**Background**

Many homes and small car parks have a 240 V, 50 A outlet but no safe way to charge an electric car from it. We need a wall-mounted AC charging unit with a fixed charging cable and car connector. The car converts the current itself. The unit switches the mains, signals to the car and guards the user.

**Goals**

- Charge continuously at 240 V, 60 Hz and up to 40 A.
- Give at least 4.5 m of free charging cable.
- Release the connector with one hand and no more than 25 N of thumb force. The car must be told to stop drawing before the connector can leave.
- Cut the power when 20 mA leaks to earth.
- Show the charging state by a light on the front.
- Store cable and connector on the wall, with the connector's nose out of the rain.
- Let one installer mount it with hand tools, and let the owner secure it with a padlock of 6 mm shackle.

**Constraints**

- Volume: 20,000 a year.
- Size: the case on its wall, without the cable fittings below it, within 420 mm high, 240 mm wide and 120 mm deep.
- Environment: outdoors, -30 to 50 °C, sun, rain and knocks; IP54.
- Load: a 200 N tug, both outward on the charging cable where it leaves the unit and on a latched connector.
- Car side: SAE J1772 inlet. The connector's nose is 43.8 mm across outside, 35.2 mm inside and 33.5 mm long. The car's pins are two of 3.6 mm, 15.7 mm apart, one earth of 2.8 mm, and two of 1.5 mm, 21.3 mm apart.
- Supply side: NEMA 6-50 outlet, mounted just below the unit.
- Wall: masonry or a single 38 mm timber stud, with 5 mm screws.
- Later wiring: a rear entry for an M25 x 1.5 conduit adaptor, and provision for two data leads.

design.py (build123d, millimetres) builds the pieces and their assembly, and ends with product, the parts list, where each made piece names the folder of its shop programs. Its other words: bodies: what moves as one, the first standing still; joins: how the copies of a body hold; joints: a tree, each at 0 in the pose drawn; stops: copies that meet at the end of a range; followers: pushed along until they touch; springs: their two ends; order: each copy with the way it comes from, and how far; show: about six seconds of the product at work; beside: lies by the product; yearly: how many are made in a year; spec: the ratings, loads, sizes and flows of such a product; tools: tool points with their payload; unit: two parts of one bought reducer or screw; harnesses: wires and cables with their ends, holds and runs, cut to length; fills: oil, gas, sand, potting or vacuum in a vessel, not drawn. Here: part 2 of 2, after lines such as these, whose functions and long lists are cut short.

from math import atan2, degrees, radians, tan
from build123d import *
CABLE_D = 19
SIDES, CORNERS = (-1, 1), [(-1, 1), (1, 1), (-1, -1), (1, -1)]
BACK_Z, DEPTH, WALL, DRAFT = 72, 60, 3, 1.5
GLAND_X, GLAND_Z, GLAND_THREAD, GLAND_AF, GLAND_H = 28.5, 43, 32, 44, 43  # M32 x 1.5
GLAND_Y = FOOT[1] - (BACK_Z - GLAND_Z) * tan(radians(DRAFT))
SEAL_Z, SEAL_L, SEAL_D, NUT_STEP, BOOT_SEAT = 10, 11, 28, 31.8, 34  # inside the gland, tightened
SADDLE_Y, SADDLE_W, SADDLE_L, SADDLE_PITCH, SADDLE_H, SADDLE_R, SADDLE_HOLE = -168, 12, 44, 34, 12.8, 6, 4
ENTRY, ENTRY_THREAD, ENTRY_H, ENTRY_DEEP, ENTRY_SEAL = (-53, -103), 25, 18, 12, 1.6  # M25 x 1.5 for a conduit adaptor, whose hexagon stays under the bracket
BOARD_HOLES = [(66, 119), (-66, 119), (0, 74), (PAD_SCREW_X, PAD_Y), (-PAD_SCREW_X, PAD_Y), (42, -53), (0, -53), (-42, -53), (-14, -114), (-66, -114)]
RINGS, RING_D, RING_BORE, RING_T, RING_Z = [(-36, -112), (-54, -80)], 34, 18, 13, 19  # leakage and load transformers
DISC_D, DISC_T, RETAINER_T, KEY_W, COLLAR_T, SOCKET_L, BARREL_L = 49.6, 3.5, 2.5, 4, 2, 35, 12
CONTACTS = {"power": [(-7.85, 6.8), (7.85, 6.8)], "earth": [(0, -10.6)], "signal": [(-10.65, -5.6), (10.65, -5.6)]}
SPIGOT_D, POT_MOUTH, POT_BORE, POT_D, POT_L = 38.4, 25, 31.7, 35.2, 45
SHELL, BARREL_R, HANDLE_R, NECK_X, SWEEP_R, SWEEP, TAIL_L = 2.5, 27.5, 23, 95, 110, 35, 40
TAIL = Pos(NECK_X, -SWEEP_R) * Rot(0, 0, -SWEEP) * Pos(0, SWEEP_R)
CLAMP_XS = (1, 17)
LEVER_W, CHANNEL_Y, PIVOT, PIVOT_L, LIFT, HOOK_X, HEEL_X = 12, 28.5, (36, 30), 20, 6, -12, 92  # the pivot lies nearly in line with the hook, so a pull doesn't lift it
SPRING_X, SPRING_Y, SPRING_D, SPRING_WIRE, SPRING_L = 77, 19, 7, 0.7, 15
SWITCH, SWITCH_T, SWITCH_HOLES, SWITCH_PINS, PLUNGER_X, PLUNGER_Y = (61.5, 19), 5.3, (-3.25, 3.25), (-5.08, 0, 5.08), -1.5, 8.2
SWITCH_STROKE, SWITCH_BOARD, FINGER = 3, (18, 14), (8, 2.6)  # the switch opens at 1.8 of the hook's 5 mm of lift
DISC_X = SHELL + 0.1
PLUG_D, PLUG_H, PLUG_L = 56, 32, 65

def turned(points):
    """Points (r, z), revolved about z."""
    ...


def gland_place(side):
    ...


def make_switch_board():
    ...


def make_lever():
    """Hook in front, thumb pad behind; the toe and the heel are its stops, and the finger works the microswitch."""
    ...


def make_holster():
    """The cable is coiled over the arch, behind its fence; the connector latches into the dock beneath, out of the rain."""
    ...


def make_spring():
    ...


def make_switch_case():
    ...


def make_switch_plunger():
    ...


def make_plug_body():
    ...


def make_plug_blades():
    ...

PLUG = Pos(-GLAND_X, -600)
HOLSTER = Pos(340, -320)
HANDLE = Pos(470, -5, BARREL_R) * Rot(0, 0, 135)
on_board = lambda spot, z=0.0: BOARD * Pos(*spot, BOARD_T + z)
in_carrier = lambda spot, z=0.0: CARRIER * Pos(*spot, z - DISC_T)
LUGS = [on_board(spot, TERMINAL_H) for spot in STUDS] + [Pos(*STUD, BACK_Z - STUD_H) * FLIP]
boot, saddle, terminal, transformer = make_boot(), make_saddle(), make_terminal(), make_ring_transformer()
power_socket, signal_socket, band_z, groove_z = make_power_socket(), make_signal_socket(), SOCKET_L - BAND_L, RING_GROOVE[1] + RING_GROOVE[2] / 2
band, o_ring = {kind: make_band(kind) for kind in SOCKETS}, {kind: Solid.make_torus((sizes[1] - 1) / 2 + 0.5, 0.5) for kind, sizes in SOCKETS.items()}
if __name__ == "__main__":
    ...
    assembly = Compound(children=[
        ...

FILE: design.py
        in_carrier(CONTACTS["earth"][0], groove_z) * o_ring["earth"],  # Earth seal-1
        *[in_carrier(spot, groove_z) * o_ring["signal"] for spot in CONTACTS["signal"]],  # Signal seal
        HANDLE * make_lever(),  # Latch lever-1
        HANDLE * Pos(*PIVOT, -PIVOT_L / 2) * turned([(0, 0), (1.5, 0), (1.5, PIVOT_L), (0, PIVOT_L)]),  # Pivot pin-1
        HANDLE * Pos(SPRING_X, SPRING_Y) * Rot(-90, 0, 0) * make_spring(),  # Latch spring-1
        HANDLE * Pos(*SWITCH) * make_switch_case(),  # Microswitch-1
        HANDLE * Pos(*SWITCH) * make_switch_plunger(),  # Microswitch plunger-1
        HANDLE * Pos(SWITCH[0], SWITCH[1] - 3.5) * Rot(90, 0, 0) * make_switch_board(),  # Switch board-1
        HANDLE * TAIL * Pos(TAIL_L - SHELL, 0) * Rot(0, 90, 0) * boot,  # Boot-3
        PLUG * make_plug_body(),  # Supply plug-1
        PLUG * make_plug_blades(),  # Supply plug blades-1
        HOLSTER * make_holster(),  # Holster-1
    ])

made = lambda name, material, finish, **more: {name: {"folder": name.lower().replace(" ", "_"), "material": material, "finish": finish, **more}}
bought = lambda name, what, **more: {name: {"bought": what, **more}}
thread = lambda male, d, pitch, z0, z1, x=0, y=0: {"male": male, "d": d, "pitch": pitch, "from": [x, y, z0], "to": [x, y, z1]}
copies = lambda name, count: [f"{name}-{k + 1}" for k in range(count)]
at = lambda place, *point: list((place * Pos(*point)).position)
way = lambda place, *direction: list((place * Pos(*direction)).position - place.position)
put = lambda names, direction, travel=40: {"put": [names] if isinstance(names, str) else names, "from": direction, "travel": travel}
UP, DOWN = [0, 0, 1], [0, 0, -1]
OUT, IN = way(gland_place(1), 0, 0, 1), way(gland_place(1), 0, 0, -1)
BLACK, STAINLESS = "#26292e plastic", {"finish": "stainless steel", "material": "stainless steel 304"}
GLAND, NYLON = "cable gland M32 x 1.5 for a bend boot, cable 16 to 21 mm, nylon, IP68", {"material": "PA6", "finish": "black plastic"}
BONDED, BAND = "bonded seal M4, self-centring, 10 x 1, stainless and EPDM", {"material": "beryllium copper", "finish": "silver"}
POLES = [(kind.title(), k + 1) for kind, spots in CONTACTS.items() for k in range(len(spots))]
MICROSWITCH, SUPPLY_PLUG = "sealed long-stroke switch 13 x 5, trips at 0.8 of 3 mm, gold contacts, 0.1 A 30 V, PCB", "NEMA 6-50P mains plug, 250 V 50 A, moulded on its cord"

# Wiring
AMPS, STRIP_Y, STRIP_X = 40, -155, DISC_X + DISC_T + POT_L - 5
AHEAD, REAR, NOSEWARD, TAILWARD = [0, 1, 0], [0, -1, 0], way(HANDLE, -1, 0, 0), way(HANDLE, 1, 0, 0)
SLACK = [(30, -400), (100, -490), (300, -490), (570, -380), (800, -160), (880, 130), (810, 390), (600, 510), (370, 460), (200, 320), (120, 190), (110, 100), (140, -10), (260, -130),
         (450, -180), (650, -90), (750, 110), (690, 310), (510, 400), (335, 330), (265, 140), (325, -45), (470, -110), (605, -20), (640, 140), (580, 275), (460, 315)]
cores = lambda side: [("L1", f"L1_{side}", "black", AMPS), ("L2", f"L2_{side}", "red", AMPS), ("earth", "GND", "green-yellow", 0)]
lug = lambda k, on, out=REAR: {"on": on, "by": "ring M5", "at": at(LUGS[k], 0, 0, 0), "out": out, "row": DOWN}
cup = lambda kind, k: {"on": f"{kind.title()} socket-{k}", "by": "solder", "at": at(in_carrier(CONTACTS[kind][k - 1]), 0, 0, -COLLAR_T - BARREL_L), "out": TAILWARD}
in_gland = lambda side, y: {"at": at(gland_place(side), 0, 0, GLAND_Y - y), "along": IN}
in_tail = lambda x: {"at": at(HANDLE * TAIL, x, 0, 0), "along": way(HANDLE * TAIL, -1, 0, 0)}
grips = lambda side, k: {name: {"by": f"{by}-{k}", **in_gland(side, y)} for name, by, y in (("boot", "Boot", GLAND_Y - 95), ("gland", "Gland seal", GLAND_Y - SEAL_Z - SEAL_L / 2), ("saddle", "Saddle", SADDLE_Y))}
through = lambda k, x: [at(on_board(RINGS[k], RING_Z), -x, s * RING_T / 2, 0) for s in SIDES]
dressed = lambda *via, **more: {"via": via, "dressed": True, **more}
jacket = {"kind": "3x10 black rubber cable", "d": CABLE_D}  # the charging cable has a pilot core of 0.75 mm2 as well

supply = {
    "name": "Supply", "after": "Supply plug-1",
    "ends": {"plug": {"on": "Supply plug-1", "by": "mould", "at": at(PLUG, 0, PLUG_L, PLUG_H / 2), "out": AHEAD}, "strip": {"by": "strip", **in_gland(-1, STRIP_Y)},
             "L1": lug(0, "Terminal-1"), "L2": lug(1, "Terminal-2"), "earth": lug(4, "Earth terminal-1")},
    "holds": grips(-1, 1),
    "runs": [["plug", 242, "boot", 80, "gland", 48, "saddle", 13, "strip"], ["strip", 125, "L1"], ["strip", 123, "L2"],
             dressed("strip", 133, [-18, -125, 31], [-12, -90, 22], [-10, -60, 36], "earth")],
    "cables": [{**jacket, "from": "plug", "to": "strip", "cores": [[net, pin, pin, colour, amps] for pin, net, colour, amps in cores("IN")]}],
    "wires": [[net, f"strip.{pin}", f"{pin}.1", f"10 mm2 {colour}", amps] for pin, net, colour, amps in cores("IN")],
}
charging = {
    "name": "Charging", "after": "@connector",
    "ends": {"L1": lug(3, "Terminal-4"), "L2": lug(2, "Terminal-3"), "earth": lug(6, "Earth terminal-1"), "pilot": {"board": "Main board-1", "ref": "J8"},
             "strip": {"by": "strip", **in_gland(1, STRIP_Y)}, "far": {"by": "strip", "at": at(HANDLE, STRIP_X, 0, 0), "along": NOSEWARD},
             "car L1": cup("power", 1), "car L2": cup("power", 2), "car earth": cup("earth", 1), "car proximity": cup("signal", 1), "car pilot": cup("signal", 2),
             "proximity": {"board": "Switch board-1", "ref": "J1"}, "return": {"board": "Switch board-1", "ref": "J2"}},
    "holds": {**grips(1, 2), "tail": {"by": "Boot-3", **in_tail(98)}, "clamp": {"by": "Handle shell-1", **in_tail(CLAMP_XS[1])}},
    "runs": [dressed("strip", 125, *through(0, 4), *through(1, -2), "L1", cover="sleeve"), dressed("strip", 120, *through(0, -4), "L2", cover="red sleeve"),
             dressed("strip", 143, [15, -130, 27], [10, -95, 15], [10, -60, 28], "earth"), ["strip", 73, [64, -128, 52], "pilot"],
             ["strip", 13, "saddle", 48, "gland", 80, "boot", 5250, *[[x, y, CABLE_D / 2] for x, y in SLACK], "tail", 81, "clamp", 132, "far"],
             ["far", 28, "car L1"], ["far", 28, "car L2"], ["far", 28, "car earth"], ["far", 30, "car pilot"], ["proximity", 45, "car proximity"], ["return", 50, "car earth"]],
    "cables": [{**jacket, "from": "strip", "to": "far", "cores": [*[[net, pin, pin, colour, amps] for pin, net, colour, amps in cores("OUT")], ["CP", "pilot", "pilot", "blue 0.75 mm2", 0.02]]}],
    "wires": [*[[net, f"{strip}.{pin}", f"{car}{pin}.1", f"10 mm2 {colour}", amps] for pin, net, colour, amps in cores("OUT") for strip, car in (("strip", ""), ("far", "car "))],
              ["CP", "strip.pilot", "pilot.1", "0.75 mm2 blue", 0.02], ["CP", "far.pilot", "car pilot.1", "0.75 mm2 blue", 0.02],
              ["PP", "proximity.1", "car proximity.1", "AWG24 white", 0.02], ["GND", "return.1", "car earth.1", "AWG24 green", 0.02]],
}
bond = {
    "name": "Bond", "after": "@chassis", "ends": {"board": lug(5, "Earth terminal-1"), "stud": lug(7, "Heat sink-1", AHEAD)},
    "runs": [["board", 40, "stud"]], "wires": [["GND", "board.1", "stud.1", "6 mm2 green-yellow", 0]],
}
light = {
    "name": "Light", "after": "Saddle screw-1", "ends": {"main": {"board": "Main board-1", "ref": "J9"}, "light": {"board": "Light board-1", "ref": "J1"}},
    "holds": {"tape": {"by": "tape", "on": "Cover-1", "at": [-25, 88, WALL + 2], "along": AHEAD}},
    "runs": [{"via": ["main", 260, [60, 100, 24], [45, 78, 22], [10, 95, 24], [-30, 90, 34], [-62, 100, 28], [-45, 125, 20], "tape"], "cover": "sleeve"}, ["tape", 80, "light"]],  # slack to lay the cover aside and unplug it
    "wires": [[net, f"main.{k}", f"light.{k}", f"AWG24 {colour} 600 V", 0.06] for k, (net, colour) in enumerate((("GND", "black"), ("RED", "red"), ("GREEN", "green"), ("BLUE", "blue")), 1)],
}

product = {
    "name": "Wall-mounted AC charging unit for electric cars, 240 V 40 A",
    "yearly": 20000,
    "pieces": {
        **made("Housing", "PC-ABS V0", BLACK), **made("Cover", "PC V0", BLACK), **made("Light guide", "PC", "clear"), **made("Holster", "PC-ABS V0", BLACK),
        **made("Heat sink", "aluminium A380", "#26292e paint", threads=[thread(False, ENTRY_THREAD, 1.5, ENTRY_H, ENTRY_H - ENTRY_DEEP, *ENTRY)]),
        **made("Entry cap", "PA6-GF30 V0", "#34383d plastic", threads=[thread(True, ENTRY_THREAD, 1.5, 0, 1 - ENTRY_DEEP)]),
        **made("Wall bracket", "galvanised steel DX51D", "#b4b8c2 paint"), **made("Lock sleeve", "aluminium 6061-T6", "anodised aluminium"),
        **made("Sink gasket", "silicone", "red rubber"), **made("Cover gasket", "silicone", "red rubber"),
        **made("Thermal pad", "silicone", "grey rubber"),  # a soft, ceramic-filled gap filler with a tacky face
        **made("Boot", "TPE", "black rubber"), **made("Saddle", "steel DC01", "zinc steel"), **made("Terminal", "brass C260", "tin"), **made("Earth terminal", "brass C260", "tin"),
        **made("Main board", "FR4", "green"), **made("Light board", "FR4", "green"), **made("Switch board", "FR4", "green"),
        **made("Handle shell", "PC-ABS V0", BLACK), **made("Handle lid", "PC-ABS V0", BLACK), **made("Latch lever", "PA6-GF30", "dark grey plastic"),
        **made("Carrier", "PA6-GF30 V0", BLACK), **made("Retainer", "PA6-GF30 V0", BLACK), **made("Latch spring", "stainless steel 304", "stainless steel"),
        **made("Power socket", "brass C360", "silver"), **made("Earth socket", "brass C360", "silver"), **made("Signal socket", "brass C360", "silver"),
        **bought("Sink insert", "INSERT M4x6"), **bought("Cover insert", "INSERT M4x6"),
        **bought("Sink screw", "ISO7380 M4x10", **STAINLESS), **bought("Cover screw", "ISO7045 M4x10", **STAINLESS),
        **bought("Screw washer", BONDED, grams=0.35, **STAINLESS), **bought("Screw seal", BONDED, material="rubber EPDM", finish="black rubber", grams=0.03),
        **bought("Power seal", "ORING 6x1", material="silicone"), **bought("Earth seal", "ORING 5x1", material="silicone"), **bought("Signal seal", "ORING 3x1", material="silicone"),
        **bought("Power band", "louvre contact band for a 3.6 mm pin, 4.6 x 10, 60 A", grams=0.14, **BAND),
        **bought("Earth band", "louvre contact band for a 2.8 mm pin, 3.8 x 10, 40 A", grams=0.11, **BAND),
        **bought("Signal band", "louvre contact band for a 1.5 mm pin, 2.5 x 10, 10 A", grams=0.07, **BAND),
        **bought("Bracket screw", "ISO4762 M6x12", **STAINLESS), **bought("Lock screw", "ISO4762 M6x16", **STAINLESS), **bought("Bracket nut", "CLINCH M6"),
        **bought("Bracket washer", "washer 6.4 x 16 x 1.2", grams=1.6, **STAINLESS),
        **bought("Board screw", "ISO7045 M3x6"), **bought("Terminal stud", "STUD M5x10"), **bought("Terminal nut", "ISO4032 M5"), **bought("Earth screw", "ISO7045 M5x8"),
        **bought("Lock washer", "conical spring washer M5, DIN 6796, 5.3 x 11 x 1.2", material="spring steel", finish="zinc steel", grams=0.7),
        **bought("Saddle screw", "TAPPING 3.5x13"), **bought("Light screw", "TAPPING 2.9x9.5"), **bought("Handle screw", "TAPPING 2.9x13", **STAINLESS),
        **bought("Pivot pin", "ISO2338 3x20", **STAINLESS),
        **bought("Cap seal", "flat sealing washer M25, 25.2 x 32 x 2", material="rubber EPDM", finish="black rubber", grams=0.7),
        **bought("Gland body", GLAND, grams=30, threads=[thread(True, GLAND_THREAD, 1.5, 1, -13), thread(True, 39, 1.5, 5, 24)], **NYLON),
        **bought("Gland nut", GLAND, grams=19, threads=[thread(False, 39, 1.5, 5.5, 26)], **NYLON),
        **bought("Gland locknut", GLAND, grams=5, threads=[thread(False, GLAND_THREAD, 1.5, 0, -7)], **NYLON),
        **bought("Gland seal", GLAND, material="rubber EPDM", finish="black rubber", grams=5), **bought("Gland ring", GLAND, grams=6, **NYLON),
        **bought("Gland washer", GLAND, material="rubber EPDM", finish="black rubber", grams=0.6),
        **bought("Leakage transformer", "residual current transformer 1000:1 with a test winding of 12 turns, window 18, PCB", material="PBT", finish="red plastic", grams=28),
        **bought("Load transformer", "current transformer 60 A 2000:1, window 18, PCB", material="PBT", finish="black plastic", grams=28),
        **bought("Microswitch", MICROSWITCH, material="PBT", finish="black plastic", grams=0.5),
        **bought("Microswitch plunger", MICROSWITCH, material="PBT", finish="red plastic", grams=0.01),
        **bought("Supply plug", SUPPLY_PLUG, material="PVC", finish="black plastic", grams=130),
        **bought("Supply plug blades", SUPPLY_PLUG, material="brass", finish="brass", grams=25),
    },
    "bodies": {"unit": [], "lever": ["Latch lever-1"], "plunger": ["Microswitch plunger-1"]},
    "joins": [
        *[[name, "Housing-1", "press"] for name in copies("Sink insert", 16) + copies("Cover insert", 11)],  # knurled, and melted in with a hot tip
        *[[stud, terminal, "press"] for stud, terminal in zip(copies("Terminal stud", 7), copies("Terminal", 4) + 3 * ["Earth terminal-1"])], *[[name, "Wall bracket-1", "press"] for name in copies("Bracket nut", 4)],  # self-clinching
        *[[name, "Main board-1", "solder"] for name in copies("Terminal", 4) + ["Earth terminal-1", "Leakage transformer-1", "Load transformer-1"]],
        *[[f"{kind} band-{k}", f"{kind} socket-{k}", "press"] for kind, k in POLES], ["Retainer-1", "Carrier-1", "glue"],  # bonded at the spigot with the potting resin
        ["Switch board-1", "Microswitch-1", "solder"], ["Light guide-1", "Cover-1", "glue"],
        ["Thermal pad-1", "Heat sink-1", "glue"],  # it sticks by its own tack until the board squeezes it
    ],
    "joints": [
        {"name": "latch", "type": "hinge", "on": "unit", "moves": "lever", "at": at(HANDLE, *PIVOT, 0), "axis": DOWN, "range": [0, LIFT]},
        {"name": "switch", "type": "slide", "on": "unit", "moves": "plunger", "at": at(HANDLE, SWITCH[0] + PLUNGER_X, SWITCH[1] + PLUNGER_Y, 0), "axis": way(HANDLE, 0, -1, 0), "range": [0, SWITCH_STROKE]},
    ],
    "stops": [{"joint": "latch", "at": end, "between": ["Latch lever-1", "Handle shell-1"]} for end in (0, LIFT)],
    "followers": [{"joint": "switch", "between": ["Microswitch plunger-1", "Latch lever-1"], "toward": -1}],
    "springs": [{"copy": "Latch spring-1", "from": ["unit", at(HANDLE, SPRING_X, SPRING_Y, 0)], "to": ["lever", at(HANDLE, SPRING_X, SPRING_Y + SPRING_L, 0)]}],
    "fills": [{"in": "Retainer-1", "of": "polyurethane potting", "litres": 0.026}],
    "order": [
        {"put": ["Housing-1"]}, put(copies("Sink insert", 16), UP), put(copies("Cover insert", 11), DOWN, 60), put("Sink gasket-1", UP),
        {"group": "chassis", "steps": [
            {"put": ["Heat sink-1"]}, put("Cap seal-1", UP), put("Entry cap-1", UP), put("Thermal pad-1", DOWN),
            {"group": "board", "steps": [
                {"put": ["Main board-1"]}, put(["Leakage transformer-1", "Load transformer-1"], DOWN),
                *[step for k in range(1, 5) for step in (
                    {"group": f"terminal {k}", "steps": [{"put": [f"Terminal-{k}"]}, put(f"Terminal stud-{k}", UP, 20)]}, put(f"@terminal {k}", DOWN))],
                {"group": "earth", "steps": [{"put": ["Earth terminal-1"]}, put(copies("Terminal stud", 7)[4:], UP, 20)]}, put("@earth", DOWN)]},
            put("@board", DOWN), put(copies("Board screw", len(BOARD_HOLES)), DOWN, 50)]},
        put("@chassis", UP, 60), put(copies("Sink screw", 16), UP),
        put(copies("Gland washer", 2), OUT), put(copies("Gland body", 2), OUT),
        {"put": copies("Gland locknut", 2), "path": [[10.5 * v for v in IN], [0, 0, -70]]},
        put(copies("Gland seal", 2), OUT), put(copies("Gland ring", 2), OUT), put(["Boot-1", "Boot-2"], OUT), put(copies("Gland nut", 2), OUT, 110),  # the nuts stay loose until the cables are through
        {"group": "connector", "steps": [
            {"put": ["Handle shell-1"]},
            # Boot and retainer wait on the cable while its cores are soldered to the sockets; then the retainer is pushed home and potted to the brim
            {"group": "nose", "steps": [
                {"put": ["Carrier-1"]},
                *[step for kind, k in POLES for step in (
                    {"group": f"{kind} {k}", "steps": [{"put": [f"{kind} socket-{k}"]}, put(f"{kind} seal-{k}", NOSEWARD), put(f"{kind} band-{k}", NOSEWARD)]}, put(f"@{kind} {k}", TAILWARD, 60))],
                put("Retainer-1", TAILWARD)]},
            put("@nose", UP, 60),
            {"group": "switch", "steps": [{"put": ["Switch board-1"]}, put(["Microswitch-1", "Microswitch plunger-1"], way(HANDLE, 0, 1, 0))]},
            put("@switch", UP), put("Pivot pin-1", UP),
            {"group": "latch", "steps": [{"put": ["Latch lever-1"]}, put("Latch spring-1", way(HANDLE, 0, -1, 0))]},
            put("@latch", UP), put("Boot-3", UP)]},
        put("@connector", UP, 120), put("Handle lid-1", UP), put(copies("Handle screw", 6), UP), put(["Supply plug-1", "Supply plug blades-1"], UP, 120),
        put(copies("Lock washer", 8), DOWN, 70), put(copies("Terminal nut", 7) + ["Earth screw-1"], DOWN, 70),
        put(copies("Saddle", 2), DOWN, 60), put(copies("Saddle screw", 4), DOWN, 60),
        {"group": "front", "steps": [{"put": ["Cover-1"]}, put("Cover gasket-1", UP, 60), put("Light guide-1", UP, 60), put("Light board-1", UP, 60), put(copies("Light screw", 2), UP, 60)]},
        put("@front", DOWN, 60), put(copies("Screw washer", 11) + copies("Screw seal", 11), DOWN), put(copies("Cover screw", 11), DOWN),  # each seal clings to its screw
        {"group": "bracket", "steps": [{"put": ["Wall bracket-1"]}, put(copies("Bracket nut", 2), REAR, 20), put(["Bracket nut-3", "Bracket nut-4"], AHEAD, 20)]},
        put("@bracket", UP), put(copies("Bracket washer", 2), AHEAD), put(copies("Bracket screw", 2), AHEAD),
        put(["Bracket washer-3", "Lock sleeve-1"], REAR, 80), put(["Bracket screw-3", "Lock screw-1"], REAR, 80), put("Holster-1", UP, 120),
    ],
    "beside": ["Holster-1"],  # it is screwed to the wall next to the unit
    "show": [{"move": {"latch": LIFT}, "seconds": 1}, {"move": {"latch": 0}, "seconds": 1}, {"light": True, "seconds": 2.5}, {"light": False, "seconds": 0.5}, {"move": {"latch": LIFT}, "seconds": 1}],
    "harnesses": [supply, charging, bond, light],
    "spec": {
        "volts": 240, "hz": 60, "amps": AMPS, "ka": 5, "watts": 240 * AMPS, "watts_lost": 13, "ip": 54,
        "mates": [["Carrier-1", "J1772 connector", at(HANDLE, 0, 0, 0), TAILWARD], ["Supply plug blades-1", "NEMA 6-50P"],
                  *[["Housing-1", "gland hole M32", at(gland_place(s), 0, 0, 0), OUT] for s in SIDES], ["Gland body-1", "gland M32"], ["Heat sink-1", "M25x1.5"]],
        "swap": {"pull": TAILWARD, "grip": "Handle shell-1", "release": "latch", "live": False, "tools": False},
        "loads": [{"on": "Latch lever-1", "newtons": 200, "way": NOSEWARD, "at": at(HANDLE, HOOK_X, CHANNEL_Y, 0)}],
        "work": [{"drive": "latch", "by": "finger", "out": "switch", "travel": 2.4, "newtons": 1.5}],
    },
}
